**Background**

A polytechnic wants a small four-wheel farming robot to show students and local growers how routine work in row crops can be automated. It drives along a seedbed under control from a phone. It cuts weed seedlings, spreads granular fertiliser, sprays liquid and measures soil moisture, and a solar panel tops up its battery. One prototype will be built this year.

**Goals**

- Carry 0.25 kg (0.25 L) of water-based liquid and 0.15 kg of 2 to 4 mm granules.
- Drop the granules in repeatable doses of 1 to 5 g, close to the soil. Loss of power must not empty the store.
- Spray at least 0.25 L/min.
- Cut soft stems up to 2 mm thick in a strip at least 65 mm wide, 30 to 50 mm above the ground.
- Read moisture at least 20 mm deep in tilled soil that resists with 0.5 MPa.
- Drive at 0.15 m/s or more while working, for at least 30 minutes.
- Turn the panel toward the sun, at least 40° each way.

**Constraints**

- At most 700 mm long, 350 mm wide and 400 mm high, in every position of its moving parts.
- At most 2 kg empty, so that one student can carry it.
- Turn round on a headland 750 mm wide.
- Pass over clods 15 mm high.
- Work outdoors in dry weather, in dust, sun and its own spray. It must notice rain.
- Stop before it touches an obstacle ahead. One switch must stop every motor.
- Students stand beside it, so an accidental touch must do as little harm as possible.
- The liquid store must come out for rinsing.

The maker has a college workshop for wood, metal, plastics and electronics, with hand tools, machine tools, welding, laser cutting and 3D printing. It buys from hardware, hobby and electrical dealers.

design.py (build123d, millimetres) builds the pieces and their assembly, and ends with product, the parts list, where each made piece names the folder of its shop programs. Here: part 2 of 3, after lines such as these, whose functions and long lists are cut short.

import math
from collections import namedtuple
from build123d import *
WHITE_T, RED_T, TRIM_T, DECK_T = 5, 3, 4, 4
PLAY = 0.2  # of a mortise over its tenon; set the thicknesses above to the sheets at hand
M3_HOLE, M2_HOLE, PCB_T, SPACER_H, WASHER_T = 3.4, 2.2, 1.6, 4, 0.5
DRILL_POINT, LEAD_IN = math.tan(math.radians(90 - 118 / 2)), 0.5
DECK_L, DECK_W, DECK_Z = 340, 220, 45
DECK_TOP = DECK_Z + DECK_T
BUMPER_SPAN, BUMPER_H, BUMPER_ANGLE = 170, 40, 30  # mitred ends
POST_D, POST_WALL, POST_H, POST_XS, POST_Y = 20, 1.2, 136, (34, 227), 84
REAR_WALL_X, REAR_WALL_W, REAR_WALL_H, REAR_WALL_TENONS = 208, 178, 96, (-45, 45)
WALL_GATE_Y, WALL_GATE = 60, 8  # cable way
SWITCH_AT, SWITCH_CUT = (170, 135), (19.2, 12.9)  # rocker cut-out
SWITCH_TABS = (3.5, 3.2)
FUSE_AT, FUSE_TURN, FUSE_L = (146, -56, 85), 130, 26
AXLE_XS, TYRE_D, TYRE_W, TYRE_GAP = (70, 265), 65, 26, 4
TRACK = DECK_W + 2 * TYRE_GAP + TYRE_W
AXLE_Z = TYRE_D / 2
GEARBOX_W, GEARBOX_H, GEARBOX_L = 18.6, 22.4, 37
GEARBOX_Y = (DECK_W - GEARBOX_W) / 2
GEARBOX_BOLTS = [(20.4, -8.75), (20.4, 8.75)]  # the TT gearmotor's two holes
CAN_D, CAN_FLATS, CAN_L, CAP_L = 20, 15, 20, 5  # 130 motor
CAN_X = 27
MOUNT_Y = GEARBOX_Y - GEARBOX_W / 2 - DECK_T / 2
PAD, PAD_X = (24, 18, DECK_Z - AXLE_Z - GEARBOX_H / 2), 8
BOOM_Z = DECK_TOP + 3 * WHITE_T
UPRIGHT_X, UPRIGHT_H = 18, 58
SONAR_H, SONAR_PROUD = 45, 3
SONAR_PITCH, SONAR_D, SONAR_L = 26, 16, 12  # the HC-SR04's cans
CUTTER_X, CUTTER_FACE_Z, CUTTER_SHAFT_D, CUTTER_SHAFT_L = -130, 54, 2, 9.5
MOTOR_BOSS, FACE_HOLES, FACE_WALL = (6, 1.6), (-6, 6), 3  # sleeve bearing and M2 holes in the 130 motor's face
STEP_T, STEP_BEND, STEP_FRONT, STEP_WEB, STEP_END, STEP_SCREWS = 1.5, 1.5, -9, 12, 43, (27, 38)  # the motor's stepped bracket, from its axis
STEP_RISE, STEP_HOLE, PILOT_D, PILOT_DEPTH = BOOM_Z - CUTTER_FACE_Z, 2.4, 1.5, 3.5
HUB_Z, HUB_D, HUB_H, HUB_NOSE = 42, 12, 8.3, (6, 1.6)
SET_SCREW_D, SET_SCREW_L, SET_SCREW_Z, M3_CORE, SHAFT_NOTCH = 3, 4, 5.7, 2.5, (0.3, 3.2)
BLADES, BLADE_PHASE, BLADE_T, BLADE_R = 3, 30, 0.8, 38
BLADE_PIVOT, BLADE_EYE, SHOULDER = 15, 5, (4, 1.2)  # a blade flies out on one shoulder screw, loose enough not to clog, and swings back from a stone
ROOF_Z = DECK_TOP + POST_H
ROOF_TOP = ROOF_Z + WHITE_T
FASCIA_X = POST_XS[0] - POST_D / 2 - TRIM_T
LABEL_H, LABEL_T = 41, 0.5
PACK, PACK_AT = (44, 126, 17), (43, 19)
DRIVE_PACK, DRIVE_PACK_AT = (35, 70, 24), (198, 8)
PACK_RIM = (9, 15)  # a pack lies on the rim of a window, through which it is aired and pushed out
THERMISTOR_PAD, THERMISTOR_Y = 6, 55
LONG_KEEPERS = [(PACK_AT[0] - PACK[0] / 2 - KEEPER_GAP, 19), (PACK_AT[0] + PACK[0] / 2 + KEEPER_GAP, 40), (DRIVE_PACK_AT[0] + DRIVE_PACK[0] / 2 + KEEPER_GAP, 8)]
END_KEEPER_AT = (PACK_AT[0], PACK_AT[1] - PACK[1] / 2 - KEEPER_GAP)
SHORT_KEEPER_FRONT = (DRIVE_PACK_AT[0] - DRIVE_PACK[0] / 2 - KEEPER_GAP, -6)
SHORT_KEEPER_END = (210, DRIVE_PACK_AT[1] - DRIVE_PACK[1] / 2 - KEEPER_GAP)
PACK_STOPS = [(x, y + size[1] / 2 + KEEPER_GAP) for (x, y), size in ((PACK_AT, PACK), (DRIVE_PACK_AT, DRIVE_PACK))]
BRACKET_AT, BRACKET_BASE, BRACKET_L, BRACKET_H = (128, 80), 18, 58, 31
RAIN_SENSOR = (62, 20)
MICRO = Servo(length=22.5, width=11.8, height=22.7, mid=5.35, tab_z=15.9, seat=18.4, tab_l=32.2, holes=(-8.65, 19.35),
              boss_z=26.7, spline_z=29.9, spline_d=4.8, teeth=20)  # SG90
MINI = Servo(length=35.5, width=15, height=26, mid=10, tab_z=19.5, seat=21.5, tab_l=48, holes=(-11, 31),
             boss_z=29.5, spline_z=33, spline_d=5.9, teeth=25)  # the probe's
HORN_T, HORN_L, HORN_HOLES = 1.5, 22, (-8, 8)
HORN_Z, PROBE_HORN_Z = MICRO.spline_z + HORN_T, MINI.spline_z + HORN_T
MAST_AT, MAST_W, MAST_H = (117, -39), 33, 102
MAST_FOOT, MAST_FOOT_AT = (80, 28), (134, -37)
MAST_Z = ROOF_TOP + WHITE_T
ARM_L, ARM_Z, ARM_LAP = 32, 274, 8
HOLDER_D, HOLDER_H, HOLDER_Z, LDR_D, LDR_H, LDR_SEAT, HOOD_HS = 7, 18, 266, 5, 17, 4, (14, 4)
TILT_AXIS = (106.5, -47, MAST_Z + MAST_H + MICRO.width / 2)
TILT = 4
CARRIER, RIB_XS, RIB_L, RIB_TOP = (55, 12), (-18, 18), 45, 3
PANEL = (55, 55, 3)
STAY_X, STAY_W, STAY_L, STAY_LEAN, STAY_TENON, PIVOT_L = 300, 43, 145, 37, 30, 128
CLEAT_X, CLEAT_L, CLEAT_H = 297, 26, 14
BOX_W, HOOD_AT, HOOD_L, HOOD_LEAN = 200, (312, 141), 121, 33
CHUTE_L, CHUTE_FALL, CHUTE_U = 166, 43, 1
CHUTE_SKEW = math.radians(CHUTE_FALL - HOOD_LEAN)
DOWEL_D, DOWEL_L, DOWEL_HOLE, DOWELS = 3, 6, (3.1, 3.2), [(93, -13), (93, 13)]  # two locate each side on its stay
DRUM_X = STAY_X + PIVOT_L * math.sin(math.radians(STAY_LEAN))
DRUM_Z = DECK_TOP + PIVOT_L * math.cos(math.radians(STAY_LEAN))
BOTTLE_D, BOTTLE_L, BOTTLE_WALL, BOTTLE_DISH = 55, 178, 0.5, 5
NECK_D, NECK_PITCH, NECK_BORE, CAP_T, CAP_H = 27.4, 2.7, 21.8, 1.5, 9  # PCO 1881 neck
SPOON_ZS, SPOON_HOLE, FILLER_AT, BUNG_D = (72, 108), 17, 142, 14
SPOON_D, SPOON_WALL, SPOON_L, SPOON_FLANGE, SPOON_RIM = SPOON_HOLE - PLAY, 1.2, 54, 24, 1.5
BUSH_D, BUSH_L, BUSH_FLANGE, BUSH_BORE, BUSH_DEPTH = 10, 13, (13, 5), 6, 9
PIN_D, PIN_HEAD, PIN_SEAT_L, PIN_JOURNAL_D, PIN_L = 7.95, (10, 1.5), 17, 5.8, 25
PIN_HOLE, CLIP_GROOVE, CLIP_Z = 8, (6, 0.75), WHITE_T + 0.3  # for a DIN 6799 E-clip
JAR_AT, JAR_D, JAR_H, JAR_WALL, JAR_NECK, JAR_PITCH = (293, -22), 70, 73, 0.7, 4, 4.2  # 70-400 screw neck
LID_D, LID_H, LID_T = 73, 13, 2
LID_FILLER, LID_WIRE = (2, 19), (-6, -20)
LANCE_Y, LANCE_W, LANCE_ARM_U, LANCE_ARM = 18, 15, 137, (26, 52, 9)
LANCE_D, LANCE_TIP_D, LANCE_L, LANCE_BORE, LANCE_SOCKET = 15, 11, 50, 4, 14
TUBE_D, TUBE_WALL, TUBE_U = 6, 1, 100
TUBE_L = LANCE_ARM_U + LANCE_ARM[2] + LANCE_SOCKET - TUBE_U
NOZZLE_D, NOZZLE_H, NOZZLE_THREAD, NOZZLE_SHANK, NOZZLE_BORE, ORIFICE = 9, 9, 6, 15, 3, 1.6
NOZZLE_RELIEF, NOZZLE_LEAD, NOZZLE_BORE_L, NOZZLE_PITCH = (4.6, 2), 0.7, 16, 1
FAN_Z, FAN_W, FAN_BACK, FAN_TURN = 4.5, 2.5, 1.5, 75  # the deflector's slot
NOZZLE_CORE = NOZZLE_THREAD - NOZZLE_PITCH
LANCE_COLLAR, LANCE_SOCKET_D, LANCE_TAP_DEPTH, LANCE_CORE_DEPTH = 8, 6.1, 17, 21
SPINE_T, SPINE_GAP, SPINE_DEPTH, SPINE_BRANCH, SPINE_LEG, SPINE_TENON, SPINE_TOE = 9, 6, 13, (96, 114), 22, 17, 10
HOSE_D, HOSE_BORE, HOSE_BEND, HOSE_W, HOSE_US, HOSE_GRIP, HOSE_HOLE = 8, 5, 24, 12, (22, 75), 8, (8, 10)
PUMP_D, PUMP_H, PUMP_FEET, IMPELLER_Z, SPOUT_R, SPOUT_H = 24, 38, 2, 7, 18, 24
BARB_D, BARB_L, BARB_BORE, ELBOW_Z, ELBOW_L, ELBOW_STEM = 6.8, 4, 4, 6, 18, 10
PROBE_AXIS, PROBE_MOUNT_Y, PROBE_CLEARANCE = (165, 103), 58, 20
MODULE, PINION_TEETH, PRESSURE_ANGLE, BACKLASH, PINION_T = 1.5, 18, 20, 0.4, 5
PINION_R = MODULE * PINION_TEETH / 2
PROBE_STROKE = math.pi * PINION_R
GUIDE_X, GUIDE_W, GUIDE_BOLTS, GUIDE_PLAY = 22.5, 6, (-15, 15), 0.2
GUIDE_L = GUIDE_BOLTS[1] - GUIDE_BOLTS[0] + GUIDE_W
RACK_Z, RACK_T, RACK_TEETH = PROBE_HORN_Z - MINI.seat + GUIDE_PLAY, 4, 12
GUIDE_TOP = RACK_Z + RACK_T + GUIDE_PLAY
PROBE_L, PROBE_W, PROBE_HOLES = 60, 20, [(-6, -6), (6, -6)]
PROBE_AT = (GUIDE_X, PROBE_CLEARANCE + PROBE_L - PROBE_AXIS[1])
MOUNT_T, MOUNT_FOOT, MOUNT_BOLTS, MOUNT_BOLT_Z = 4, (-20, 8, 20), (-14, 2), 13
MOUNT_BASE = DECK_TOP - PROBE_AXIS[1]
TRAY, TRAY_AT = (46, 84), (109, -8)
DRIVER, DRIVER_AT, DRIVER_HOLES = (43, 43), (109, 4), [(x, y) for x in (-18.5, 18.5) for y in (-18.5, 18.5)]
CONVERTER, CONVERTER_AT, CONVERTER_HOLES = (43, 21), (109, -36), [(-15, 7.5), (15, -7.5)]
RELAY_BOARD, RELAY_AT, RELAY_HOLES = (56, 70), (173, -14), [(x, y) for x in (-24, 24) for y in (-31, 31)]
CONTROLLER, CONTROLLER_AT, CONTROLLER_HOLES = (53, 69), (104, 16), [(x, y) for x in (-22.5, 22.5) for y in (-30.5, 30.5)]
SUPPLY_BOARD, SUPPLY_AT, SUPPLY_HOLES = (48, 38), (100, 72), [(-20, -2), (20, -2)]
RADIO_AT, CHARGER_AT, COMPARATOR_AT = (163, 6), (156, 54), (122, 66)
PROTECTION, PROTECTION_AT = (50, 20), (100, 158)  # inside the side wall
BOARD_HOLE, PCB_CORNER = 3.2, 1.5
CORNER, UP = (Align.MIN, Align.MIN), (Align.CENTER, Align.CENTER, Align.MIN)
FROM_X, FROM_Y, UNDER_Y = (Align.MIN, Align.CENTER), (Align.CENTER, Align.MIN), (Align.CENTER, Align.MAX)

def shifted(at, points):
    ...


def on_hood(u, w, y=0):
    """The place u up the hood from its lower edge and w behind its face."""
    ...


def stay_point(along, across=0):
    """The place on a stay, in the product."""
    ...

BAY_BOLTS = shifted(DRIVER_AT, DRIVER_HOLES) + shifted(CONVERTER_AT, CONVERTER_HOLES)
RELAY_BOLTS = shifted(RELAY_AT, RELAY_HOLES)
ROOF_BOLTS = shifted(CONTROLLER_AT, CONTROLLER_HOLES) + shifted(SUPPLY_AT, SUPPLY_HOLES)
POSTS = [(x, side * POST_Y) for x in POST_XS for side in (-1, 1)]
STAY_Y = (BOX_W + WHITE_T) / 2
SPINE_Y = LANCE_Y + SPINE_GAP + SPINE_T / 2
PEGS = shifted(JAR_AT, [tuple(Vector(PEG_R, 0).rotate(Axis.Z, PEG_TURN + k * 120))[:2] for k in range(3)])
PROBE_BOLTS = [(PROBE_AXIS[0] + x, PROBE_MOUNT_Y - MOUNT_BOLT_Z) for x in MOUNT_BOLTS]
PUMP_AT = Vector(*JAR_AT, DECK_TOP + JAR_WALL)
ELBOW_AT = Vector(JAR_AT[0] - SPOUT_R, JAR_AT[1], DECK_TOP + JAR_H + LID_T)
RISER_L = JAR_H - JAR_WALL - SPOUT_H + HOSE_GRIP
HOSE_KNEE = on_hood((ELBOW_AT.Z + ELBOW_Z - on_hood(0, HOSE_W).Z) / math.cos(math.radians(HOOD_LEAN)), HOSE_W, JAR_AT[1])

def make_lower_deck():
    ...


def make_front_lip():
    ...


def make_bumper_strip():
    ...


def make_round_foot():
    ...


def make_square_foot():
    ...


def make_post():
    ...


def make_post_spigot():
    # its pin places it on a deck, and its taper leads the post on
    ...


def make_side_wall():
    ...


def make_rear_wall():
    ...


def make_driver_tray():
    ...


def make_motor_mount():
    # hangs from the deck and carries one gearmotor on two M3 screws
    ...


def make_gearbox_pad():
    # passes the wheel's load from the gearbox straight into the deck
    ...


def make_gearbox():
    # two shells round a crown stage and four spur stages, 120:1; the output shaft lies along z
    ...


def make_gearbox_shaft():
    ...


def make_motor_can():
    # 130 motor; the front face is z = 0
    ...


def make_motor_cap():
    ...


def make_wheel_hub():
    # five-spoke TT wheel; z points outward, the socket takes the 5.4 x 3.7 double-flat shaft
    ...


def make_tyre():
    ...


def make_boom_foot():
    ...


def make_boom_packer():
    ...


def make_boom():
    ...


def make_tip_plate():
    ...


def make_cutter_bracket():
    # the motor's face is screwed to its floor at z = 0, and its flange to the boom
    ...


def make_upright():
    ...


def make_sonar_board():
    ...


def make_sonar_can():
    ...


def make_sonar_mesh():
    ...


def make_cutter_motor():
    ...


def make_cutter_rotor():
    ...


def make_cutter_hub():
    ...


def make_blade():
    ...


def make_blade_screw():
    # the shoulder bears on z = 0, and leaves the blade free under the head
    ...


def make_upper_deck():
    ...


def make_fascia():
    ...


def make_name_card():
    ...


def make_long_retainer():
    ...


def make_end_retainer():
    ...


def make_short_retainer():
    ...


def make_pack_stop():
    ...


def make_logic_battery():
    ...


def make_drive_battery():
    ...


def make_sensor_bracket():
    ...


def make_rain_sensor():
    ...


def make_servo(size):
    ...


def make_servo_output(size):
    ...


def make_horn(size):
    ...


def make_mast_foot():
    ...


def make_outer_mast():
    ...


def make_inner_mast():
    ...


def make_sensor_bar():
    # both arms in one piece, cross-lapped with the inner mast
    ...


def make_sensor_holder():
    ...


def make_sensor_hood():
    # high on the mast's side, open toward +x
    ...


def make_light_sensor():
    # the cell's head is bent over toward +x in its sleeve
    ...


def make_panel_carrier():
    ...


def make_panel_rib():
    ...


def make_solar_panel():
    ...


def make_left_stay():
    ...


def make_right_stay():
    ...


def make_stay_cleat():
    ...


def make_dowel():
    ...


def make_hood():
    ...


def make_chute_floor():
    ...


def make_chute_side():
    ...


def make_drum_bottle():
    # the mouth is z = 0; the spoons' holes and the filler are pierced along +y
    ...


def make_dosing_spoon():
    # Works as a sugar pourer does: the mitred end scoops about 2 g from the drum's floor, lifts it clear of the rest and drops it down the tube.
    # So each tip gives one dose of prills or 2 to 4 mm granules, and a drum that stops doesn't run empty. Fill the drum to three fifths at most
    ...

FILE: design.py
def make_drum_cap():
    with BuildPart() as cap:
        Cylinder(15.2, CAP_T + CAP_H, align=UP)
        with Locations((0, 0, CAP_T)):
            Cylinder(NECK_D / 2, CAP_H, align=UP, mode=Mode.SUBTRACT)
        Cylinder(2.5, CAP_T, align=UP, mode=Mode.SUBTRACT)
        with Locations([(x, 0) for x in HORN_HOLES]):
            Cylinder(1.1, CAP_T, align=UP, mode=Mode.SUBTRACT)
    return cap.part


def make_bung():
    # a blind grommet; its lip catches under the wall
    neck, lip, rim = BUNG_D / 2 + 0.1, BUNG_D / 2 + 0.8, BUNG_D / 2 + 2
    with BuildPart() as bung:
        with BuildSketch(Plane.XZ):
            Polygon((0, 2), (rim, 2), (rim, 0), (neck, 0), (neck, -2.1), (lip, -2.3), (neck - 1, -6), (0, -6), align=None)
        revolve(axis=Axis.Z)
    return bung.part


def make_drum_bush():
    # blind, so that no fertiliser reaches the pin
    bore = BUSH_BORE / 2
    with BuildPart() as bush:
        Cylinder(BUSH_FLANGE[0] / 2, BUSH_FLANGE[1], align=UP)
        Cylinder(BUSH_D / 2, BUSH_L, align=UP)
        chamfer(bush.edges().group_by(Axis.Z)[-1], LEAD_IN)
        with BuildSketch(Plane.XZ):
            Polygon((0, 0), (bore, 0), (bore, BUSH_DEPTH), (0, BUSH_DEPTH + bore * DRILL_POINT), align=None)
        revolve(axis=Axis.Z, mode=Mode.SUBTRACT)
    return bush.part


def make_pivot_pin():
    with BuildPart() as pin:
        Cylinder(PIN_HEAD[0] / 2, PIN_HEAD[1], align=(Align.CENTER, Align.CENTER, Align.MAX))
        Cylinder(PIN_D / 2, PIN_SEAT_L, align=UP)
        Cylinder(PIN_JOURNAL_D / 2, PIN_L, align=UP)
        chamfer(pin.edges().group_by(Axis.Z)[-1], LEAD_IN)
        with BuildSketch(Plane.XY.offset(CLIP_Z)):
            Circle(PIN_D)
            Circle(CLIP_GROOVE[0] / 2, mode=Mode.SUBTRACT)
        extrude(amount=CLIP_GROOVE[1], mode=Mode.SUBTRACT)
    return pin.part


# ---------------------------------------------------------------- sprayer

def make_jar():
    with BuildPart() as jar:
        Cylinder(JAR_D / 2, JAR_H, align=UP)
        fillet(jar.edges().group_by(Axis.Z)[0], 4)
        with BuildSketch(Plane.XZ) as room:
            with Locations((0, JAR_WALL)):
                Rectangle(JAR_D / 2 - JAR_WALL, JAR_H, align=CORNER)
            fillet(room.vertices().group_by(Axis.X)[-1].sort_by(Axis.Y)[0], 4 - JAR_WALL)
            with Locations((JAR_D / 2, JAR_H)):
                Rectangle(2 * JAR_NECK, 2 * (LID_H - LID_T), mode=Mode.SUBTRACT)  # the neck, with its thread
        revolve(axis=Axis.Z, mode=Mode.SUBTRACT)
    return jar.part


def make_jar_lid():
    # the jar's own screw lid; z = 0 lies on the rim
    with BuildPart() as lid:
        with Locations((0, 0, LID_T - LID_H)):
            Cylinder(LID_D / 2, LID_H, align=UP)
            chamfer(lid.edges().group_by(Axis.Z)[-1], 1)
            Cylinder(JAR_D / 2, LID_H - LID_T, align=UP, mode=Mode.SUBTRACT)
        with Locations(LID_FILLER):
            Hole(BUNG_D / 2)
        with Locations(LID_WIRE):
            Hole(2.5)  # pump lead and vent
        with Locations((-SPOUT_R, 0)):
            Hole((BARB_D + PLAY) / 2)
    return lid.part


def barb(length):
    """A solid stem for the 5 mm hose, from z = 0 up."""
    with BuildPart() as stem:
        Cylinder(TUBE_D / 2 + 0.05, length - BARB_L, align=UP)
        with Locations((0, 0, length - BARB_L)):
            Cone(BARB_D / 2, TUBE_D / 2, BARB_L, align=UP)
    return stem.part


def make_pump():
    # stands on three feet and draws from the floor; the spout rises at -x
    chamber_d, chamber_h, volute = 19, 7, (8, 9.5)
    with BuildPart() as pump:
        with BuildSketch(Plane.XY.offset(PUMP_FEET)):
            with Locations((-SPOUT_R / 2, 0)):
                SlotCenterToCenter(SPOUT_R, volute[0])
        extrude(amount=volute[1])
        with Locations((0, 0, PUMP_FEET)):
            Cylinder(PUMP_D / 2, PUMP_H - PUMP_FEET, align=UP)
        with PolarLocations(PUMP_D / 2 - 2.5, 3, start_angle=60):
            Cylinder(1.5, PUMP_FEET, align=UP)
        with Locations((-SPOUT_R, 0, IMPELLER_Z)):
            add(barb(SPOUT_H - IMPELLER_Z))
            Cylinder(BARB_BORE / 2, SPOUT_H, align=UP, mode=Mode.SUBTRACT)
        with Locations((0, 0, IMPELLER_Z)):
            Cylinder(chamber_d / 2, chamber_h, mode=Mode.SUBTRACT)
            Box(SPOUT_R + 2.25, 4.5, 4.5, align=(Align.MAX, Align.CENTER, Align.CENTER), mode=Mode.SUBTRACT)
            Cylinder(1.03, 28, align=UP, mode=Mode.SUBTRACT)
        Cylinder(2.5, IMPELLER_Z, align=UP, mode=Mode.SUBTRACT)  # inlet
        with Locations((0, 0, IMPELLER_Z + 10)):
            Cylinder(6.5, 13, align=UP, mode=Mode.SUBTRACT)
    return pump.part


def make_impeller():
    with BuildPart() as impeller:
        with Locations((0, 0, 2)):
            Cylinder(7.5, 1, align=UP)
            Cylinder(1, 25.5, align=UP)
        with Locations((0, 0, -2)):
            with PolarLocations(5, 4):
                Box(4.5, 1, 4, align=UP)
        with Locations((0, 0, 10.2)):
            Cylinder(6.1, 12.6, align=UP)
    return impeller.part


def make_lid_elbow():
    # z = 0 lies on the lid; the hose is pulled off its arm to take the jar out
    with BuildPart() as elbow:
        Box(8, 8, ELBOW_Z + 4, align=UP)
        add(barb(ELBOW_STEM), rotation=(180, 0, 0))
        with Locations((0, 0, -ELBOW_STEM)):
            Cylinder(BARB_BORE / 2 + 0.2, ELBOW_STEM + ELBOW_Z + 2.5, align=UP, mode=Mode.SUBTRACT)
        with Locations(Plane.YZ.shift_origin((0, 0, ELBOW_Z)).offset(3)):
            add(barb(ELBOW_L - 3))
        with Locations(Plane.YZ.shift_origin((0, 0, ELBOW_Z))):
            Cylinder(BARB_BORE / 2, ELBOW_L, align=UP, mode=Mode.SUBTRACT)
    return elbow.part


def make_riser_hose():
    # from the pump's spout to the lid
    with BuildPart() as hose:
        Cylinder(HOSE_D / 2, RISER_L, align=UP)
        Cylinder(HOSE_BORE / 2, RISER_L, align=UP, mode=Mode.SUBTRACT)
        with Locations((0, 0, 0), (0, 0, RISER_L)):  # stretched over spout and elbow
            Cylinder(TUBE_D / 2 - 0.05, 2 * HOSE_GRIP + 1, mode=Mode.SUBTRACT)
    return hose.part


def make_hose():
    start = ELBOW_AT + Vector(ELBOW_L - HOSE_GRIP, 0, ELBOW_Z)
    corners = [start, HOSE_KNEE, on_hood(HOSE_US[0], HOSE_W, JAR_AT[1]), on_hood(HOSE_US[1], LANCE_W, LANCE_Y), on_hood(TUBE_U + HOSE_GRIP, LANCE_W, LANCE_Y)]
    with BuildPart() as hose:
        with BuildLine() as run:
            FilletPolyline([corner - HOSE_KNEE for corner in corners], radius=HOSE_BEND)
        with BuildSketch(Plane(start - HOSE_KNEE, z_dir=(1, 0, 0))):
            Circle(HOSE_D / 2)
            Circle(HOSE_BORE / 2, mode=Mode.SUBTRACT)
        sweep(path=run.line)
        for end, toward in ((corners[0], corners[1]), (corners[-1], corners[-2])):  # stretched over elbow and tube
            with Locations(Plane(end - HOSE_KNEE, z_dir=toward - end)):
                Cylinder(TUBE_D / 2 - 0.05, 2 * HOSE_GRIP + 1, mode=Mode.SUBTRACT)
    return hose.part


def make_hose_tie():
    with BuildPart() as tie:
        with BuildSketch():
            Circle(HOSE_D / 2 + 0.8)
            with Locations((0, -HOSE_D / 2)):
                Rectangle(4, 4, align=UNDER_Y)
            Circle(HOSE_D / 2 - 0.2, mode=Mode.SUBTRACT)
        extrude(amount=1.25, both=True)
    return tie.part


def make_lance_spine():
    # braces the hood and carries the lance's arm; x is behind the hood's face, y up it
    back, front, (low, high) = RED_T + LANCE_ARM[1], RED_T + SPINE_DEPTH, SPINE_BRANCH
    seat = CHUTE_U + RED_T / math.cos(CHUTE_SKEW)
    with BuildPart() as spine:
        with BuildSketch():
            Polygon((RED_T, seat), (front, seat - SPINE_DEPTH * math.tan(CHUTE_SKEW)), (front, low - 16), (back, low),
                    (back, LANCE_ARM_U), (back - SPINE_LEG, LANCE_ARM_U), (back - SPINE_LEG, high), (RED_T, high), align=None)
            with Locations((back - SPINE_TENON, LANCE_ARM_U)):
                Rectangle(SPINE_TENON, LANCE_ARM[2], align=CORNER)
            with Locations((RED_T, CHUTE_U)):
                Rectangle(SPINE_TOE, 2 * RED_T, rotation=-math.degrees(CHUTE_SKEW), align=CORNER)  # stands in the floor's notch
        extrude(amount=SPINE_T / 2, both=True)
    return spine.part


def make_lance_arm():
    width, length, thickness = LANCE_ARM
    with BuildPart() as arm:
        with BuildSketch():
            Rectangle(length, width, align=FROM_X)
            with Locations((length, width / 2)):
                Rectangle(SPINE_TENON + PLAY, width / 2 - SPINE_GAP, align=(Align.MAX, Align.MAX), mode=Mode.SUBTRACT)
            with Locations((LANCE_W - RED_T, 0)):
                Circle(LANCE_SOCKET_D / 2, mode=Mode.SUBTRACT)
        extrude(amount=thickness)
    return arm.part


def make_lance_tube():
    with BuildPart() as tube:
        Cylinder(TUBE_D / 2, TUBE_L, align=UP)
        Cylinder(TUBE_D / 2 - TUBE_WALL, TUBE_L, align=UP, mode=Mode.SUBTRACT)
    return tube.part


def make_lance():
    socket, bore, core = LANCE_SOCKET_D / 2, LANCE_BORE / 2, NOZZLE_CORE / 2
    with BuildPart() as lance:
        with BuildSketch(Plane.XZ):
            Polygon((socket, 0), (LANCE_D / 2, 0), (LANCE_D / 2, LANCE_COLLAR), (LANCE_TIP_D / 2, LANCE_L), (core, LANCE_L), (core, LANCE_L - LANCE_CORE_DEPTH),
                    (bore, LANCE_L - LANCE_CORE_DEPTH - (core - bore) * DRILL_POINT), (bore, LANCE_SOCKET + (socket - bore) * DRILL_POINT), (socket, LANCE_SOCKET), align=None)
        revolve(axis=Axis.Z)
        with Locations((0, 0, LANCE_L)):
            Hole(NOZZLE_THREAD / 2, LANCE_TAP_DEPTH)
    return lance.part


def make_nozzle():
    # a flood tip: the jet strikes the slot's roof and leaves toward +x as a flat fan, 0.3 L/min at the pump's 0.1 bar
    (relief_d, relief_l), bore, orifice = NOZZLE_RELIEF, NOZZLE_BORE / 2, ORIFICE / 2
    with BuildPart() as nozzle:
        Cylinder(NOZZLE_D / 2, NOZZLE_H, align=UP)
        with Locations((0, 0, -NOZZLE_SHANK)):
            Cylinder(relief_d / 2, NOZZLE_SHANK, align=UP)
            Cylinder(NOZZLE_THREAD / 2, NOZZLE_SHANK - relief_l, align=UP)
        chamfer(nozzle.edges().group_by(Axis.Z)[0], NOZZLE_LEAD)
        with BuildSketch(Plane.XZ.shift_origin((0, 0, -NOZZLE_SHANK))):
            Polygon((0, 0), (bore, 0), (bore, NOZZLE_BORE_L), (orifice, NOZZLE_BORE_L + (bore - orifice) * DRILL_POINT),
                    (orifice, NOZZLE_SHANK + FAN_Z), (0, NOZZLE_SHANK + FAN_Z), align=None)
        revolve(axis=Axis.Z, mode=Mode.SUBTRACT)
        with Locations(Plane((0, 0, FAN_Z)).rotated((0, FAN_TURN, 0)).offset(-FAN_BACK)):
            Box(FAN_W, 2 * NOZZLE_D, NOZZLE_D, align=UP, mode=Mode.SUBTRACT)
    return nozzle.part


# ---------------------------------------------------------------- soil probe

def make_probe_mount():
    # the pinion's axis is z, y is up, and the servo's tabs lie on z = 0
    (foot_from, foot_to, foot_h), pad_w = MOUNT_FOOT, 2 * GUIDE_W
    edge, end = GUIDE_X + pad_w / 2, GUIDE_L / 2 + 1
    tail, half = -MINI.holes[1] - 5, MINI.width / 2 + 4.5
    with BuildPart() as mount:
        with BuildSketch():
            Polygon((foot_from, MOUNT_BASE), (foot_to, MOUNT_BASE), (foot_to, -2 * end), (edge, -end), (edge, end), (edge - pad_w, end),
                    (foot_to, half), (tail, half), (tail, -half), (foot_from, -end), align=None)
            with Locations((-MINI.mid, 0)):
                Rectangle(MINI.length + 2 * PLAY, MINI.width + 2 * PLAY, mode=Mode.SUBTRACT)
            with Locations([(-x, 0) for x in MINI.holes]):
                Circle(M2_HOLE / 2, mode=Mode.SUBTRACT)
            with Locations(((foot_from + foot_to) / 2, MOUNT_BASE / 2)):
                SlotOverall(26, 12, rotation=90, mode=Mode.SUBTRACT)
        extrude(amount=MOUNT_T)
        with Locations((foot_from, MOUNT_BASE, 0)):
            Box(foot_to - foot_from, MOUNT_T, foot_h, align=Align.MIN)
        with BuildSketch(Plane.YZ.offset((foot_from + foot_to) / 2)):  # gusset
            Polygon((MOUNT_BASE, 0), (MOUNT_BASE + 14, 0), (MOUNT_BASE + 14, MOUNT_T), (MOUNT_BASE + MOUNT_T, foot_h - 4), (MOUNT_BASE, foot_h - 4), align=None)
        extrude(amount=1.5, both=True)
        with BuildSketch():
            with Locations((GUIDE_X, 0)):
                Rectangle(pad_w, 2 * end)
        extrude(amount=RACK_Z - GUIDE_PLAY)
        with BuildSketch():
            with Locations((GUIDE_X, 0)):
                SlotOverall(GUIDE_L, GUIDE_W, rotation=90)  # guides the rack, and stops it at both ends
        extrude(amount=GUIDE_TOP)
        with Locations([(GUIDE_X, y, GUIDE_TOP) for y in GUIDE_BOLTS]):
            Hole(BOARD_HOLE / 2)
        with BuildSketch(Plane.XZ.offset(-MOUNT_BASE)):
            with Locations([(x, MOUNT_BOLT_Z) for x in MOUNT_BOLTS]):
                Circle(M3_HOLE / 2)
        extrude(amount=-MOUNT_T, mode=Mode.SUBTRACT)
    return mount.part


def make_probe_pinion():
    pressure = math.radians(PRESSURE_ANGLE)
    base, root = PINION_R * math.cos(pressure), PINION_R - 1.25 * MODULE

    def flank(radius, side):
        """The point of a tooth's involute at this radius."""
        roll = math.acos(base / radius)
        angle = (math.pi * MODULE - BACKLASH) / (4 * PINION_R) + math.tan(pressure) - pressure - math.tan(roll) + roll
        return (radius * math.cos(angle), side * radius * math.sin(angle))

    with BuildSketch() as tooth:
        with BuildLine():
            for side in (-1, 1):
                ThreePointArc(*[flank(radius, side) for radius in (base, PINION_R, PINION_R + MODULE)])
            Line(flank(PINION_R + MODULE, -1), flank(PINION_R + MODULE, 1))
            Polyline(flank(base, 1), (0, 0), flank(base, -1))
        make_face()
    with BuildPart() as pinion:
        with BuildSketch():
            Circle(root)
            with PolarLocations(0, PINION_TEETH):
                add(tooth.sketch)
            Circle(2.5, mode=Mode.SUBTRACT)  # for the horn's screw
            with Locations([(x, 0) for x in HORN_HOLES]):
                Circle(M2_HOLE / 2, mode=Mode.SUBTRACT)
        extrude(amount=PINION_T)
    return pinion.part


def make_probe_rack():
    # drawn stowed, about the pinion's axis
    pitch, root, slope = math.pi * MODULE, PINION_R + 1.25 * MODULE, math.tan(math.radians(PRESSURE_ANGLE))
    half, top = (pitch - BACKLASH) / 4, GUIDE_L / 2 + PROBE_STROKE + 5
    with BuildPart() as rack:
        with BuildSketch():
            with Locations(PROBE_AT):
                Rectangle(2 * (GUIDE_X - root), top - PROBE_AT[1], align=FROM_Y)
                Rectangle(PROBE_W, 12, align=UNDER_Y)
            with Locations([(0, (k - 1.5) * pitch) for k in range(RACK_TEETH)]):
                Polygon((PINION_R - MODULE, MODULE * slope - half), (root, -half - 1.25 * MODULE * slope),
                        (root, half + 1.25 * MODULE * slope), (PINION_R - MODULE, half - MODULE * slope), align=None)
            with Locations((GUIDE_X, PROBE_STROKE / 2)):
                SlotOverall(GUIDE_L + PROBE_STROKE + 2 * GUIDE_PLAY, GUIDE_W + 2 * GUIDE_PLAY, rotation=90, mode=Mode.SUBTRACT)
            with Locations(shifted(PROBE_AT, PROBE_HOLES)):
                Circle(M2_HOLE / 2, mode=Mode.SUBTRACT)
        extrude(amount=RACK_T)
    return rack.part


def make_soil_probe():
    # the head's upper edge is y = 0
    head, prong, point = 20, 6, 8
    with BuildPart() as probe:
        with BuildSketch():
            Rectangle(PROBE_W, head, align=UNDER_Y)
            with Locations([(side * (PROBE_W - prong) / 2, 0) for side in (-1, 1)]):
                Polygon((-prong / 2, 0), (-prong / 2, point - PROBE_L), (0, -PROBE_L), (prong / 2, point - PROBE_L), (prong / 2, 0), align=None)
            with Locations(PROBE_HOLES):
                Circle(1.2, mode=Mode.SUBTRACT)
        extrude(amount=PCB_T)
        with Locations((0, -4, PCB_T)):
            Box(5, 8, 2.5, align=UP)  # two-pin header
    return probe.part


# ---------------------------------------------------------------- boards and plugs

def circuit_board(size, holes, parts=()):
    """A board with its screw holes, and the parts (x, y, length, width, height) of a bought module."""
    with BuildPart() as board:
        with BuildSketch():
            RectangleRounded(*size, PCB_CORNER)
            if holes:
                with Locations(holes):
                    Circle(BOARD_HOLE / 2, mode=Mode.SUBTRACT)
        extrude(amount=PCB_T)
        for x, y, *block in parts:
            with Locations((x, y, PCB_T)):
                if len(block) == 2:
                    Cylinder(block[0] / 2, block[1], align=UP)
                else:
                    Box(*block, align=UP)
    return board.part


def make_controller_board():
    return circuit_board(CONTROLLER, CONTROLLER_HOLES)


def make_supply_board():
    return circuit_board(SUPPLY_BOARD, SUPPLY_HOLES)


def make_relay_board():
    return circuit_board(RELAY_BOARD, RELAY_HOLES)


def make_motor_driver():
    return circuit_board(DRIVER, DRIVER_HOLES, [(5, -6, 8, 10), (5, 6, 8, 10), (18, 8, 2.5, 12.7, 8.5)])


def make_driver_heat_sink():
    with BuildPart() as sink:
        with BuildSketch():
            Rectangle(3, 23, align=FROM_X)
            with GridLocations(0, 4.3, 1, 6):
                Rectangle(12, 1.5, align=(Align.MAX, Align.CENTER))
        extrude(amount=25)
        with Locations((5.2, 0, 0)):
            Box(4.4, 20, 17, align=UP)  # the bridges
    return sink.part


def make_driver_terminal():
    with BuildPart() as block:
        Box(7.5, 10, 10, align=UP)
        with Locations((0, -2.5, 10), (0, 2.5, 10)):
            Hole(1.7, 2)
        with Locations((3.75, -2.5, 2), (3.75, 2.5, 2)):
            Box(9, 3.6, 4, mode=Mode.SUBTRACT)  # wire entries
    return block.part


def make_terminal_clamp():
    with BuildPart() as clamp:
        Box(4, 3.4, 3.9, align=UP)
        with Locations((0, 0, 2)):
            Cylinder(1.2, 4, rotation=(0, 90, 0), mode=Mode.SUBTRACT)
    return clamp.part


def make_converter():
    return circuit_board(CONVERTER, CONVERTER_HOLES, [(-15, -2, 8, 10), (15, 2, 8, 10), (4, 3, 12, 12, 7), (-5, -3, 9, 10, 4.5), (3, -7.5, 9.5, 4.5, 10)])


def make_radio():
    return circuit_board((16, 37), (), [(0, -4, 13, 27, 2), (0, 15.5, 15, 4, 2.5)])


def make_charger():
    return circuit_board((36, 17), (), [(-4, 3, 7, 7, 4), (6, -4, 9.5, 4.5, 5), (-5, -4, 3, 3, 1.2)])


def make_comparator():
    return circuit_board((30, 15), (), [(2, 2, 7, 7, 5), (-5, -3, 5, 4, 1.6), (12.5, 0, 2.5, 5, 8), (-12.5, 0, 2.5, 10, 8)])


def make_protection_board():
    return circuit_board(PROTECTION, (), [(12, y, 6, 5, 1.5) for y in (-4, 4)] + [(-6, 0, 6.5, 4.4, 1.2), (2, 0, 3.2, 6.4, 0.8)])


def make_thermistor():
    # a bead on a foam pad, which holds it against the pack
    with BuildPart() as pad:
        Box(THERMISTOR_PAD, THERMISTOR_PAD, WHITE_T, align=(Align.MAX, Align.CENTER, Align.MIN))
    return pad.part


def make_fuse_holder():
    with BuildPart() as holder:
        Box(FUSE_L, 20, 10)
        fillet(holder.edges().filter_by(Axis.Z), 3)
    return holder.part


def make_main_switch():
    with BuildPart() as switch:
        Box(21, 15, 2, align=UP)
        Box(19, 12.7, 11, align=(Align.CENTER, Align.CENTER, Align.MAX))
        with Locations((0, 0, -17)):
            with GridLocations(2 * SWITCH_TABS[0], 2 * SWITCH_TABS[1], 2, 2):
                Box(0.8, 4.8, 6, align=UP)
        with BuildSketch(Plane.XZ):
            Polygon((-8.3, 2), (8.3, 2), (8.3, 5), (0, 3), (-8.3, 3), align=None)
        extrude(amount=5, both=True)
    return switch.part


def make_power_plug():
    # a mated XT60 pair
    with BuildPart() as plug:
        with BuildSketch() as section:
            Rectangle(15.6, 8)
            chamfer(section.vertices().group_by(Axis.X)[-1], 2.5)
        extrude(amount=8, both=True)
        with Locations([(0, y, z) for y in (-4, 4) for z in (-4, 4)]):
            Box(7, 1.2, 4, mode=Mode.SUBTRACT)
    return plug.part


def make_charge_plug():
    with BuildPart() as plug:
        Box(13, 7.5, 12)
        fillet(plug.edges().filter_by(Axis.Z), 1)
        with Locations((-3, 0, 6)):
            Box(4, 1.5, 8, mode=Mode.SUBTRACT)
        with Locations((3.5, 0, 6)):
            Box(1.5, 4, 8, mode=Mode.SUBTRACT)
    return plug.part


def make_balance_plug():
    with BuildPart() as plug:
        Box(12.4, 5.7, 13)
        with Locations((-3.7, 2.85, 2), (3.7, 2.85, 2)):
            Box(1, 1.4, 6)
    return plug.part


def make_sense_plug():
    with BuildPart() as plug:
        Box(8, 9, 5, align=UP)
        with Locations((0, 0, 5)):
            Box(3, 6, 1, align=UP)  # latch
    return plug.part


def make_servo_plug():
    # the drum servo's plug in the keyed socket of its extension lead
    with BuildPart() as plug:
        Box(14, 8, 2.8, align=(Align.MIN, Align.CENTER, Align.MIN))
        Box(14, 10, 4, align=(Align.MAX, Align.CENTER, Align.MIN))
    return plug.part


# ---------------------------------------------------------------- standard parts

def make_spacer():
    with BuildPart() as spacer:
        Cylinder(2.75, SPACER_H, align=UP)
        Cylinder(BOARD_HOLE / 2, SPACER_H, align=UP, mode=Mode.SUBTRACT)
    return spacer.part


def pan_screw(diameter, length, head_d, head_h, point):
    with BuildPart() as screw:
        with BuildSketch(Plane.XZ):
            Polygon((0, -length), (point[0] / 2, -length), (diameter / 2, point[1] - length), (diameter / 2, 0), (head_d / 2, 0),
                    (head_d / 2, head_h / 2), (0.3 * head_d, head_h), (0, head_h), align=None)
        revolve(axis=Axis.Z)
        with Locations((0, 0, head_h)):
            with PolarLocations(0, 2, angular_range=180):
                Box(head_d / 2, head_d / 9, head_h, mode=Mode.SUBTRACT)
    return screw.part


def hex_nut(diameter, flats, height, collar=0):
    """With a collar, a nylon-insert nut."""
    with BuildPart() as nut:
        with BuildSketch():
            RegularPolygon(flats / 2, 6, major_radius=False)
        extrude(amount=height)
        if collar:
            with Locations((0, 0, height)):
                Cone(0.47 * flats, 0.4 * flats, collar, align=UP)
        Cylinder(diameter / 2, height + collar, align=UP, mode=Mode.SUBTRACT)
    return nut.part


def washer(outside, thickness):
    with BuildPart() as ring:
        with BuildSketch():
            Circle(outside / 2)
            Circle(BOARD_HOLE / 2, mode=Mode.SUBTRACT)
        extrude(amount=thickness)
    return ring.part


def make_m3_screw(length):
    return pan_screw(3, length, 5.6, 2.4, (2.3, 0.4))


def make_m2_screw(length):
    return pan_screw(2, length, 4, 1.6, (1.5, 0.25))


def make_tapping_screw():
    return pan_screw(2.2, 9.5, 4.2, 1.8, (0.4, 1.8))


def make_washer():
    return washer(7, WASHER_T)


def make_guide_washer():
    return washer(9, 0.8)

def make_clip():
    with BuildPart() as clip:
        with BuildSketch():
            Circle(6)
            Circle(CLIP_GROOVE[0] / 2, mode=Mode.SUBTRACT)
            Rectangle(6, 5.3, align=FROM_X, mode=Mode.SUBTRACT)
        extrude(amount=0.7)
    return clip.part


def make_set_screw():
    with BuildPart() as screw:
        Cylinder(SET_SCREW_D / 2, SET_SCREW_L, align=(Align.CENTER, Align.CENTER, Align.MAX))
        chamfer(screw.edges().group_by(Axis.Z)[0], 0.35)
        with BuildSketch():
            RegularPolygon(0.75, 6, major_radius=False)
        extrude(amount=-1.6, mode=Mode.SUBTRACT)
    return screw.part


def make_nut():
    return hex_nut(3, 5.5, 2.4, 1.6)


def make_small_nut():
    return hex_nut(2, 4, 1.8, 1)


if __name__ == "__main__":
    ALONG, ACROSS, FLIP = Plane.XZ.location, Plane.YZ.location, Rot(180, 0, 0)  # boards on edge: thickness toward -y, toward +x

    def facing(origin, z_dir, x_dir=(1, 0, 0)):
        return Plane(origin, x_dir=x_dir, z_dir=z_dir).location

    # wheels in the order front left, front right, rear left, rear right
    corners = [(x, way, side) for x, way in zip(AXLE_XS, (1, -1)) for side in (-1, 1)]
    gearboxes = [facing((x, side * GEARBOX_Y, AXLE_Z), (0, side, 0), (way, 0, 0)) for x, way, side in corners]
    motors = [facing((x + way * CAN_X, side * GEARBOX_Y, AXLE_Z), (way, 0, 0), (0, 0, way * side)) for x, way, side in corners]
    axles = [facing((x, side * GEARBOX_Y, AXLE_Z), (0, side, 0), (-side, 0, 0)) for x, way, side in corners]
    wheels = [axle * Pos(0, 0, TRACK / 2 - GEARBOX_Y) for axle in axles]
    mounts = [facing((x, side * MOUNT_Y, AXLE_Z), (0, -way, 0), (way, 0, 0)) for x, way, side in corners]
    bumper_sin, bumper_cos = math.sin(math.radians(BUMPER_ANGLE)), math.cos(math.radians(BUMPER_ANGLE))
    bumpers = [facing((-TRIM_T, side * BUMPER_SPAN / 2, BOOM_Z - BUMPER_H / 2), (0, 0, side), (-bumper_sin, -side * bumper_cos, 0)) for side in (-1, 1)]
    sonar = Pos(UPRIGHT_X - SONAR_PROUD, 0, DECK_TOP + 2 * WHITE_T + SONAR_H) * ACROSS
    cutter_face = Pos(CUTTER_X, 0, CUTTER_FACE_Z)
    cutter_motor = cutter_face * Rot(0, 0, 90)
    cutter = Pos(CUTTER_X, 0, HUB_Z) * Rot(0, 0, BLADE_PHASE)
    arms = [cutter * Rot(0, 0, k * 360 / BLADES) for k in range(BLADES)]
    sensors = [Pos(MAST_AT[0] + side * (MAST_W / 2 + ARM_L), MAST_AT[1] + WHITE_T, HOLDER_Z) * Rot(0, 0, 90 - 90 * side) for side in (-1, 1)]
    hood = Pos(on_hood(0, 0)) * Rot(0, HOOD_LEAN, 0)
    chute = Pos(on_hood(CHUTE_U, RED_T)) * Rot(0, CHUTE_FALL, 0)
    lance = hood * Pos(LANCE_W, LANCE_Y, 0)
    lance_z = LANCE_ARM_U + LANCE_ARM[2]
    lid = Pos(*JAR_AT, DECK_TOP + JAR_H)
    pump = Pos(PUMP_AT)
    # servos and their outputs in the order panel, drum, probe
    drum_base = Pos(DRUM_X, BOX_W / 2 + WHITE_T + MICRO.seat, DRUM_Z) * ALONG
    probe_base = Pos(PROBE_AXIS[0], PROBE_MOUNT_Y + MINI.seat, PROBE_AXIS[1]) * ALONG
    servos = [facing(TILT_AXIS, (0, 1, 0)), drum_base * Rot(0, 0, -90 - STAY_LEAN), probe_base * Rot(0, 0, 180)]
    sizes = [MICRO, MICRO, MINI]
    outputs = [servos[0] * Rot(0, 0, -TILT), drum_base, probe_base]
    tilt = Pos(TILT_AXIS) * Rot(0, -TILT, 0) * Pos(0, HORN_Z + WHITE_T, 0)
    bottle = drum_base * Pos(0, 0, HORN_Z + CAP_T)
    probe_mount = probe_base * Pos(0, 0, MINI.seat)
    probe = probe_mount * Pos(*PROBE_AT, RACK_Z + RACK_T)
    pivot = facing((DRUM_X, -BOX_W / 2 - WHITE_T, DRUM_Z), (0, 1, 0), (-1, 0, 0))
    # board screws: where, and the underside and top of what they pass
    bolts = [(at, DECK_Z, DECK_TOP + RED_T) for at in BAY_BOLTS] + [(at, DECK_Z, DECK_TOP) for at in RELAY_BOLTS] + [(at, ROOF_Z, ROOF_TOP) for at in ROOF_BOLTS]
    driver = Pos(*DRIVER_AT, DECK_TOP + RED_T + SPACER_H)
    terminals = [driver * Pos(x, y, PCB_T) * Rot(0, 0, turn) for x, y, turn in ((6, -17, -90), (6, 17, 90), (17, -7, 0))]
    power_plug = Pos(191, -106, 192) * Rot(135, 0, 0)
    charge_plug = Pos(0, 146, 206) * Rot(-70, 0, 0)
    balance_plug = Pos(50, 112, 203) * Rot(0, 0, 45) * Rot(-90, 0, 0)
    sense_plug = Pos(196, -60, ROOF_TOP)
    pump_plug = Pos(240, -42, 112) * Rot(0, 0, -45)
    servo_plug = Pos(250, WALL_GATE_Y, DECK_TOP)
    fuse = Pos(FUSE_AT) * Rot(0, 0, FUSE_TURN)
    switch = facing((SWITCH_AT[0], POST_Y + RED_T / 2, SWITCH_AT[1]), (0, 1, 0))
    protection = Pos(PROTECTION_AT[0], POST_Y - RED_T / 2, PROTECTION_AT[1]) * ALONG
    thermistor = Pos(PACK_AT[0] + PACK[0] / 2 - PACK_RIM[0], THERMISTOR_Y, ROOF_Z)

    gearbox, shaft, can, cap, hub, tyre = make_gearbox(), make_gearbox_shaft(), make_motor_can(), make_motor_cap(), make_wheel_hub(), make_tyre()
    servo, output, horn, bung = make_servo(MICRO), make_servo_output(MICRO), make_horn(MICRO), make_bung()
    nut, small_nut, servo_screw, spigot = make_nut(), make_small_nut(), make_m2_screw(12), make_post_spigot()

    assembly = Compound(children=[
        Pos(0, 0, DECK_Z) * make_lower_deck(),  # Lower deck-1
        Pos(-TRIM_T, 0, DECK_TOP) * ACROSS * make_front_lip(),  # Front lip-1
        *[place * make_bumper_strip() for place in bumpers],  # Bumper strip
        *[Pos(x, -POST_Y, DECK_TOP) * make_round_foot() for x in POST_XS],  # Round foot
        *[Pos(x, POST_Y, DECK_TOP) * make_square_foot() for x in POST_XS],  # Square foot
        *[Pos(*at, DECK_TOP) * make_post() for at in POSTS],  # Post
        *[Pos(*at, z) * turn * spigot for z, turn in ((ROOF_Z, FLIP), (DECK_TOP, Pos())) for at in POSTS],  # Post spigot
        Pos(0, POST_Y + RED_T / 2, DECK_TOP) * ALONG * make_side_wall(),  # Side wall-1
        Pos(REAR_WALL_X, 0, DECK_TOP) * ACROSS * make_rear_wall(),  # Rear wall-1
        *[Pos(x + way * PAD_X, side * GEARBOX_Y, DECK_Z - PAD[2]) * make_gearbox_pad() for x, way, side in corners],  # Gearbox pad
        *[place * make_motor_mount() for place in mounts],  # Motor mount
        *[place * gearbox for place in gearboxes],  # Gearbox
        *[place * can for place in motors],  # Gearbox motor
        *[place * Pos(0, 0, CAN_L) * cap for place in motors],  # Gearbox motor cap
        *[place * shaft for place in axles],  # Gearbox shaft
        *[place * Pos(*at, GEARBOX_W / 2) * make_m3_screw(30) for place in gearboxes for at in GEARBOX_BOLTS],  # Motor screw
        *[place * Pos(*at, -GEARBOX_W / 2 - DECK_T) * FLIP * make_washer() for place in gearboxes for at in GEARBOX_BOLTS],  # Motor washer
        *[place * Pos(*at, -GEARBOX_W / 2 - DECK_T - WASHER_T) * FLIP * nut for place in gearboxes for at in GEARBOX_BOLTS],  # Motor nut
        *[place * hub for place in wheels],  # Wheel hub
        *[place * tyre for place in wheels],  # Tyre
        *[Pos(0, 0, DECK_TOP + layer * WHITE_T) * make_boom_foot() for layer in (0, 1)],  # Boom foot
        Pos(0, 0, BOOM_Z - WHITE_T) * make_boom_packer(),  # Boom packer-1
        Pos(0, 0, BOOM_Z) * make_boom(),  # Boom-1
        Pos(0, 0, BOOM_Z + WHITE_T) * make_tip_plate(),  # Tip plate-1
        Pos(UPRIGHT_X, 0, DECK_TOP + 2 * WHITE_T) * ACROSS * make_upright(),  # Upright-1
        sonar * Pos(0, 0, SONAR_L) * make_sonar_board(),  # Sonar board-1
        *[sonar * Pos(side * SONAR_PITCH / 2, 0) * make_sonar_can() for side in (-1, 1)],  # Sonar can
        *[sonar * Pos(side * SONAR_PITCH / 2, 0) * make_sonar_mesh() for side in (-1, 1)],  # Sonar mesh
        cutter_motor * make_cutter_motor(),  # Cutter motor-1
        cutter_motor * Pos(0, 0, CAN_L) * cap,  # Cutter motor cap-1
        cutter_face * Rot(0, 0, BLADE_PHASE) * make_cutter_rotor(),  # Cutter rotor-1
        cutter_face * make_cutter_bracket(),  # Cutter bracket-1
        *[cutter_face * Pos(0, y, -STEP_T) * FLIP * make_m2_screw(4) for y in FACE_HOLES],  # Face screw
        *[cutter_face * Pos(x, 0, STEP_RISE - STEP_T) * FLIP * make_tapping_screw() for x in STEP_SCREWS],  # Bracket screw
        cutter * make_cutter_hub(),  # Cutter hub-1
        cutter * facing((SHAFT_NOTCH[0] - CUTTER_SHAFT_D / 2 - SET_SCREW_L, 0, SET_SCREW_Z), (-1, 0, 0), (0, 1, 0)) * make_set_screw(),  # Set screw-1
        *[place * Pos(0, 0, -SHOULDER[1]) * make_blade() for place in arms],  # Blade
        *[place * Pos(BLADE_PIVOT, 0) * FLIP * make_blade_screw() for place in arms],  # Blade screw
        Pos(0, 0, ROOF_Z) * make_upper_deck(),  # Upper deck-1
        Pos(FASCIA_X, 0, ROOF_Z) * ACROSS * make_fascia(),  # Fascia-1
        Pos(FASCIA_X - LABEL_T, 0, ROOF_Z) * ACROSS * make_name_card(),  # Name card-1
        *[Pos(*at, ROOF_TOP) * ACROSS * make_long_retainer() for at in LONG_KEEPERS],  # Long retainer
        Pos(*END_KEEPER_AT, ROOF_TOP) * ALONG * make_end_retainer(),  # End retainer-1
        Pos(*SHORT_KEEPER_FRONT, ROOF_TOP) * ACROSS * make_short_retainer(),  # Short retainer-1
        Pos(*SHORT_KEEPER_END, ROOF_TOP) * ALONG * make_short_retainer(),  # Short retainer-2
        *[Pos(*at, ROOF_TOP) * ALONG * make_pack_stop() for at in PACK_STOPS],  # Pack stop
        Pos(*PACK_AT, ROOF_TOP) * make_logic_battery(),  # Logic battery-1
        Pos(*DRIVE_PACK_AT, ROOF_TOP) * make_drive_battery(),  # Drive battery-1
        Pos(*BRACKET_AT, ROOF_TOP) * ALONG * make_sensor_bracket(),  # Sensor bracket-1
        Pos(BRACKET_AT[0] + RAIN_SENSOR[0] / 2, BRACKET_AT[1], ROOF_TOP + BRACKET_H) * make_rain_sensor(),  # Rain sensor-1
        Pos(*MAST_FOOT_AT, ROOF_TOP) * make_mast_foot(),  # Mast foot-1
        Pos(*MAST_AT, MAST_Z) * ALONG * make_outer_mast(),  # Outer mast-1
        Pos(MAST_AT[0], MAST_AT[1] + WHITE_T, MAST_Z) * ALONG * make_inner_mast(),  # Inner mast-1
        Pos(MAST_AT[0], MAST_AT[1] + WHITE_T, ARM_Z) * make_sensor_bar(),  # Sensor bar-1
        *[place * make_sensor_holder() for place in sensors],  # Sensor holder
        *[place * Pos(0, 0, HOLDER_H - LDR_SEAT) * make_light_sensor() for place in sensors],  # Light sensor
        *[place * Pos(0, 0, HOLDER_H) * make_sensor_hood() for place in sensors],  # Sensor hood
        servos[0] * servo,  # Panel servo-1
        servos[1] * servo,  # Drum servo-1
        servos[2] * make_servo(MINI),  # Probe servo-1
        outputs[0] * output,  # Panel servo output-1
        outputs[1] * output,  # Drum servo output-1
        outputs[2] * make_servo_output(MINI),  # Probe servo output-1
        *[place * horn for place in outputs[:2]],  # Horn
        outputs[2] * make_horn(MINI),  # Probe horn-1
        *[place * Pos(0, 0, size.spline_z + HORN_T) * make_m2_screw(6) for place, size in zip(outputs, sizes)],  # Horn screw
        *[place * Pos(x, 0, size.seat + wall) * servo_screw for place, size, wall in zip(servos[1:], sizes[1:], (WHITE_T, MOUNT_T)) for x in size.holes],  # Servo screw
        *[place * Pos(x, 0, size.tab_z) * FLIP * Rot(0, 0, 30) * small_nut for place, size in zip(servos[1:], sizes[1:]) for x in size.holes],  # Servo nut
        *[place * Pos(x, 0, size.spline_z) * FLIP * servo_screw for place, size in zip(outputs[::2], sizes[::2]) for x in HORN_HOLES],  # Arm screw
        *[place * Pos(x, 0, z) * small_nut for place, z in zip(outputs[::2], (HORN_Z + WHITE_T, PROBE_HORN_Z + PINION_T)) for x in HORN_HOLES],  # Arm nut
        tilt * ALONG * make_panel_carrier(),  # Panel carrier-1
        *[tilt * Pos(x, 0) * ACROSS * make_panel_rib() for x in RIB_XS],  # Panel rib
        tilt * Pos(0, PANEL[1] / 2, RIB_TOP) * make_solar_panel(),  # Solar panel-1
        Pos(STAY_X, -STAY_Y, DECK_TOP) * ALONG * make_left_stay(),  # Left stay-1
        Pos(STAY_X, STAY_Y, DECK_TOP) * ALONG * make_right_stay(),  # Right stay-1
        *[Pos(CLEAT_X, side * (STAY_Y + WHITE_T), DECK_TOP) * ALONG * make_stay_cleat() for side in (-1, 1)],  # Stay cleat
        hood * ACROSS * make_hood(),  # Hood-1
        chute * make_chute_floor(),  # Chute floor-1
        *[chute * Pos(0, side * (BOX_W - RED_T) / 2, RED_T) * ALONG * make_chute_side() for side in (-1, 1)],  # Chute side
        *[Pos(stay_point(*at)) * Pos(0, side * BOX_W / 2) * ALONG * make_dowel() for side in (-1, 1) for at in DOWELS],  # Dowel
        drum_base * Pos(0, 0, HORN_Z) * make_drum_cap(),  # Drum cap-1
        *[drum_base * Pos(x, 0, MICRO.spline_z) * FLIP * make_m2_screw(8) for x in HORN_HOLES],  # Cap screw
        *[bottle * Pos(x, 0) * Rot(0, 0, 30) * small_nut for x in HORN_HOLES],  # Cap nut
        bottle * make_drum_bottle(),  # Drum bottle-1
        *[bottle * Pos(0, BOTTLE_D / 2 + SPOON_RIM, z) * Rot(90, 0, 0) * make_dosing_spoon() for z in SPOON_ZS],  # Dosing spoon
        bottle * Pos(0, 0, BOTTLE_L - BOTTLE_DISH + BUSH_FLANGE[1]) * FLIP * make_drum_bush(),  # Drum bush-1
        pivot * make_pivot_pin(),  # Pivot pin-1
        pivot * Pos(0, 0, CLIP_Z) * make_clip(),  # Pin clip-1
        bottle * Pos(0, BOTTLE_D / 2, FILLER_AT) * Rot(-90, 0, 0) * bung,  # Bung-1
        lid * Pos(*LID_FILLER, LID_T) * bung,  # Bung-2
        Pos(*JAR_AT, DECK_TOP) * make_jar(),  # Jar-1
        lid * make_jar_lid(),  # Jar lid-1
        pump * make_pump(),  # Pump-1
        pump * Pos(0, 0, IMPELLER_Z) * make_impeller(),  # Pump impeller-1
        pump * Pos(-SPOUT_R, 0, SPOUT_H - HOSE_GRIP) * make_riser_hose(),  # Riser hose-1
        Pos(ELBOW_AT) * make_lid_elbow(),  # Lid elbow-1
        Pos(HOSE_KNEE) * make_hose(),  # Hose-1
        lance * Pos(0, 0, TUBE_U + HOSE_GRIP / 2) * make_hose_tie(),  # Hose tie-1
        hood * Pos(0, SPINE_Y) * ALONG * make_lance_spine(),  # Lance spine-1
        hood * Pos(RED_T, LANCE_Y, LANCE_ARM_U) * make_lance_arm(),  # Lance arm-1
        lance * Pos(0, 0, TUBE_U) * make_lance_tube(),  # Lance tube-1
        lance * Pos(0, 0, lance_z) * make_lance(),  # Lance-1
        lance * Pos(0, 0, lance_z + LANCE_L) * make_nozzle(),  # Nozzle-1
        probe_mount * make_probe_mount(),  # Probe mount-1
        probe_base * Pos(0, 0, PROBE_HORN_Z) * make_probe_pinion(),  # Probe pinion-1
        probe_mount * Pos(0, 0, RACK_Z) * make_probe_rack(),  # Probe rack-1
        *[probe_mount * Pos(GUIDE_X, y, GUIDE_TOP) * make_guide_washer() for y in GUIDE_BOLTS],  # Guide washer
        *[probe_mount * Pos(GUIDE_X, y, GUIDE_TOP + 0.8) * make_m3_screw(25) for y in GUIDE_BOLTS],  # Guide screw
        *[probe_mount * Pos(GUIDE_X, y) * FLIP * nut for y in GUIDE_BOLTS],  # Guide nut
        probe * make_soil_probe(),  # Soil probe-1
        *[probe * Pos(*at, PCB_T) * make_m2_screw(10) for at in PROBE_HOLES],  # Probe screw
        *[probe * Pos(*at, -RACK_T) * FLIP * small_nut for at in PROBE_HOLES],  # Probe nut
        *[Pos(*at, DECK_TOP + rise) * make_m3_screw(14) for places, rise in ((PROBE_BOLTS, MOUNT_T), (PEGS, SPACER_H)) for at in places],  # Deck screw
        *[Pos(*at, DECK_Z) * FLIP * nut for at in PROBE_BOLTS + PEGS],  # Deck nut
        Pos(*TRAY_AT, DECK_TOP) * make_driver_tray(),  # Driver tray-1
        driver * make_motor_driver(),  # Motor driver-1
        driver * Pos(-9, 0, PCB_T) * make_driver_heat_sink(),  # Driver heat sink-1
        *[place * make_driver_terminal() for place in terminals],  # Driver terminal
        *[place * Pos(1.25, y) * make_terminal_clamp() for place in terminals for y in (-2.5, 2.5)],  # Terminal clamp
        Pos(*CONVERTER_AT, DECK_TOP + RED_T + SPACER_H) * make_converter(),  # Converter-1
        Pos(*RELAY_AT, DECK_TOP + SPACER_H) * make_relay_board(),  # Relay board-1
        Pos(*CONTROLLER_AT, ROOF_TOP + SPACER_H) * make_controller_board(),  # Controller board-1
        Pos(*SUPPLY_AT, ROOF_TOP + SPACER_H) * make_supply_board(),  # Supply board-1
        *[Pos(*at, top) * make_spacer() for at, under, top in bolts + [(at, DECK_Z, DECK_TOP) for at in PEGS]],  # Spacer
        *[Pos(*at, top + SPACER_H + PCB_T) * make_m3_screw(18) for at, under, top in bolts[:len(BAY_BOLTS)]],  # Tray screw
        *[Pos(*at, top + SPACER_H + PCB_T) * make_m3_screw(16) for at, under, top in bolts[len(BAY_BOLTS):]],  # Board screw
        *[Pos(*at, under) * FLIP * nut for at, under, top in bolts],  # Board nut
        Pos(*RADIO_AT, ROOF_TOP) * make_radio(),  # Radio-1
        Pos(*CHARGER_AT, ROOF_TOP) * make_charger(),  # Solar charger-1
        Pos(*COMPARATOR_AT, DECK_TOP) * make_comparator(),  # Comparator-1
        protection * make_protection_board(),  # Protection board-1
        thermistor * make_thermistor(),  # Thermistor-1
        fuse * make_fuse_holder(),  # Fuse holder-1
        switch * make_main_switch(),  # Main switch-1
        power_plug * make_power_plug(),  # Power plug-1
        charge_plug * make_charge_plug(),  # Charge plug-1
        balance_plug * make_balance_plug(),  # Balance plug-1
        sense_plug * make_sense_plug(),  # Sense plug-1
        pump_plug * make_sense_plug(),  # Pump plug-1
        servo_plug * make_servo_plug(),  # Servo plug-1
    ])

    WHITE, RED = "#eeeef2 paint", "#dc3a34 paint"

    def made(name, material, finish, **more):
        return {name: {"folder": name.lower().replace(" ", "_"), "material": material, "finish": finish, **more}}

    def unit(bought, **parts):
        """The parts of one bought unit: name = (material, finish, grams)."""
        return {name.replace("_", " "): {"bought": bought, "material": material, "finish": finish, "grams": grams} for name, (material, finish, grams) in parts.items()}

    def thread(male, diameter, pitch, start, end):
        return [{"male": male, "d": diameter, "pitch": pitch, "from": [0, 0, start], "to": [0, 0, end]}]

    def tapped(diameter, pitch, start, end):
        return {"male": False, "d": diameter, "pitch": pitch, "from": list(start), "to": list(end)}

    def each(name, *numbers):
        return [f"{name}-{k}" for k in numbers]

    def count(name, last, first=1):
        return each(name, *range(first, last + 1))

    def put(copies, way=None, travel=30):
        return {"put": [copies] if isinstance(copies, str) else copies, **({"from": list(way), "travel": travel} if way else {})}

    def spot(place, *point):
        return (place * Pos(*point)).position

    def glued(base, *copies):
        return [[name, base, "glue"] for name in copies]

    pieces = {}
    for name in ("Lower deck", "Motor mount"):
        pieces |= made(name, "plywood", "#a67c66 paint")
    for name in ("Boom foot", "Boom packer", "Boom", "Tip plate", "Upright", "Upper deck", "Long retainer", "End retainer", "Short retainer",
                 "Sensor bracket", "Mast foot", "Outer mast", "Inner mast", "Sensor bar", "Panel carrier", "Panel rib", "Left stay", "Right stay", "Stay cleat", "Pack stop"):
        pieces |= made(name, "plywood", WHITE)
    for name in ("Front lip", "Bumper strip", "Round foot", "Square foot", "Side wall", "Rear wall", "Driver tray", "Fascia", "Hood", "Chute floor", "Chute side",
                 "Lance spine", "Lance arm"):
        pieces |= made(name, "plywood", RED)
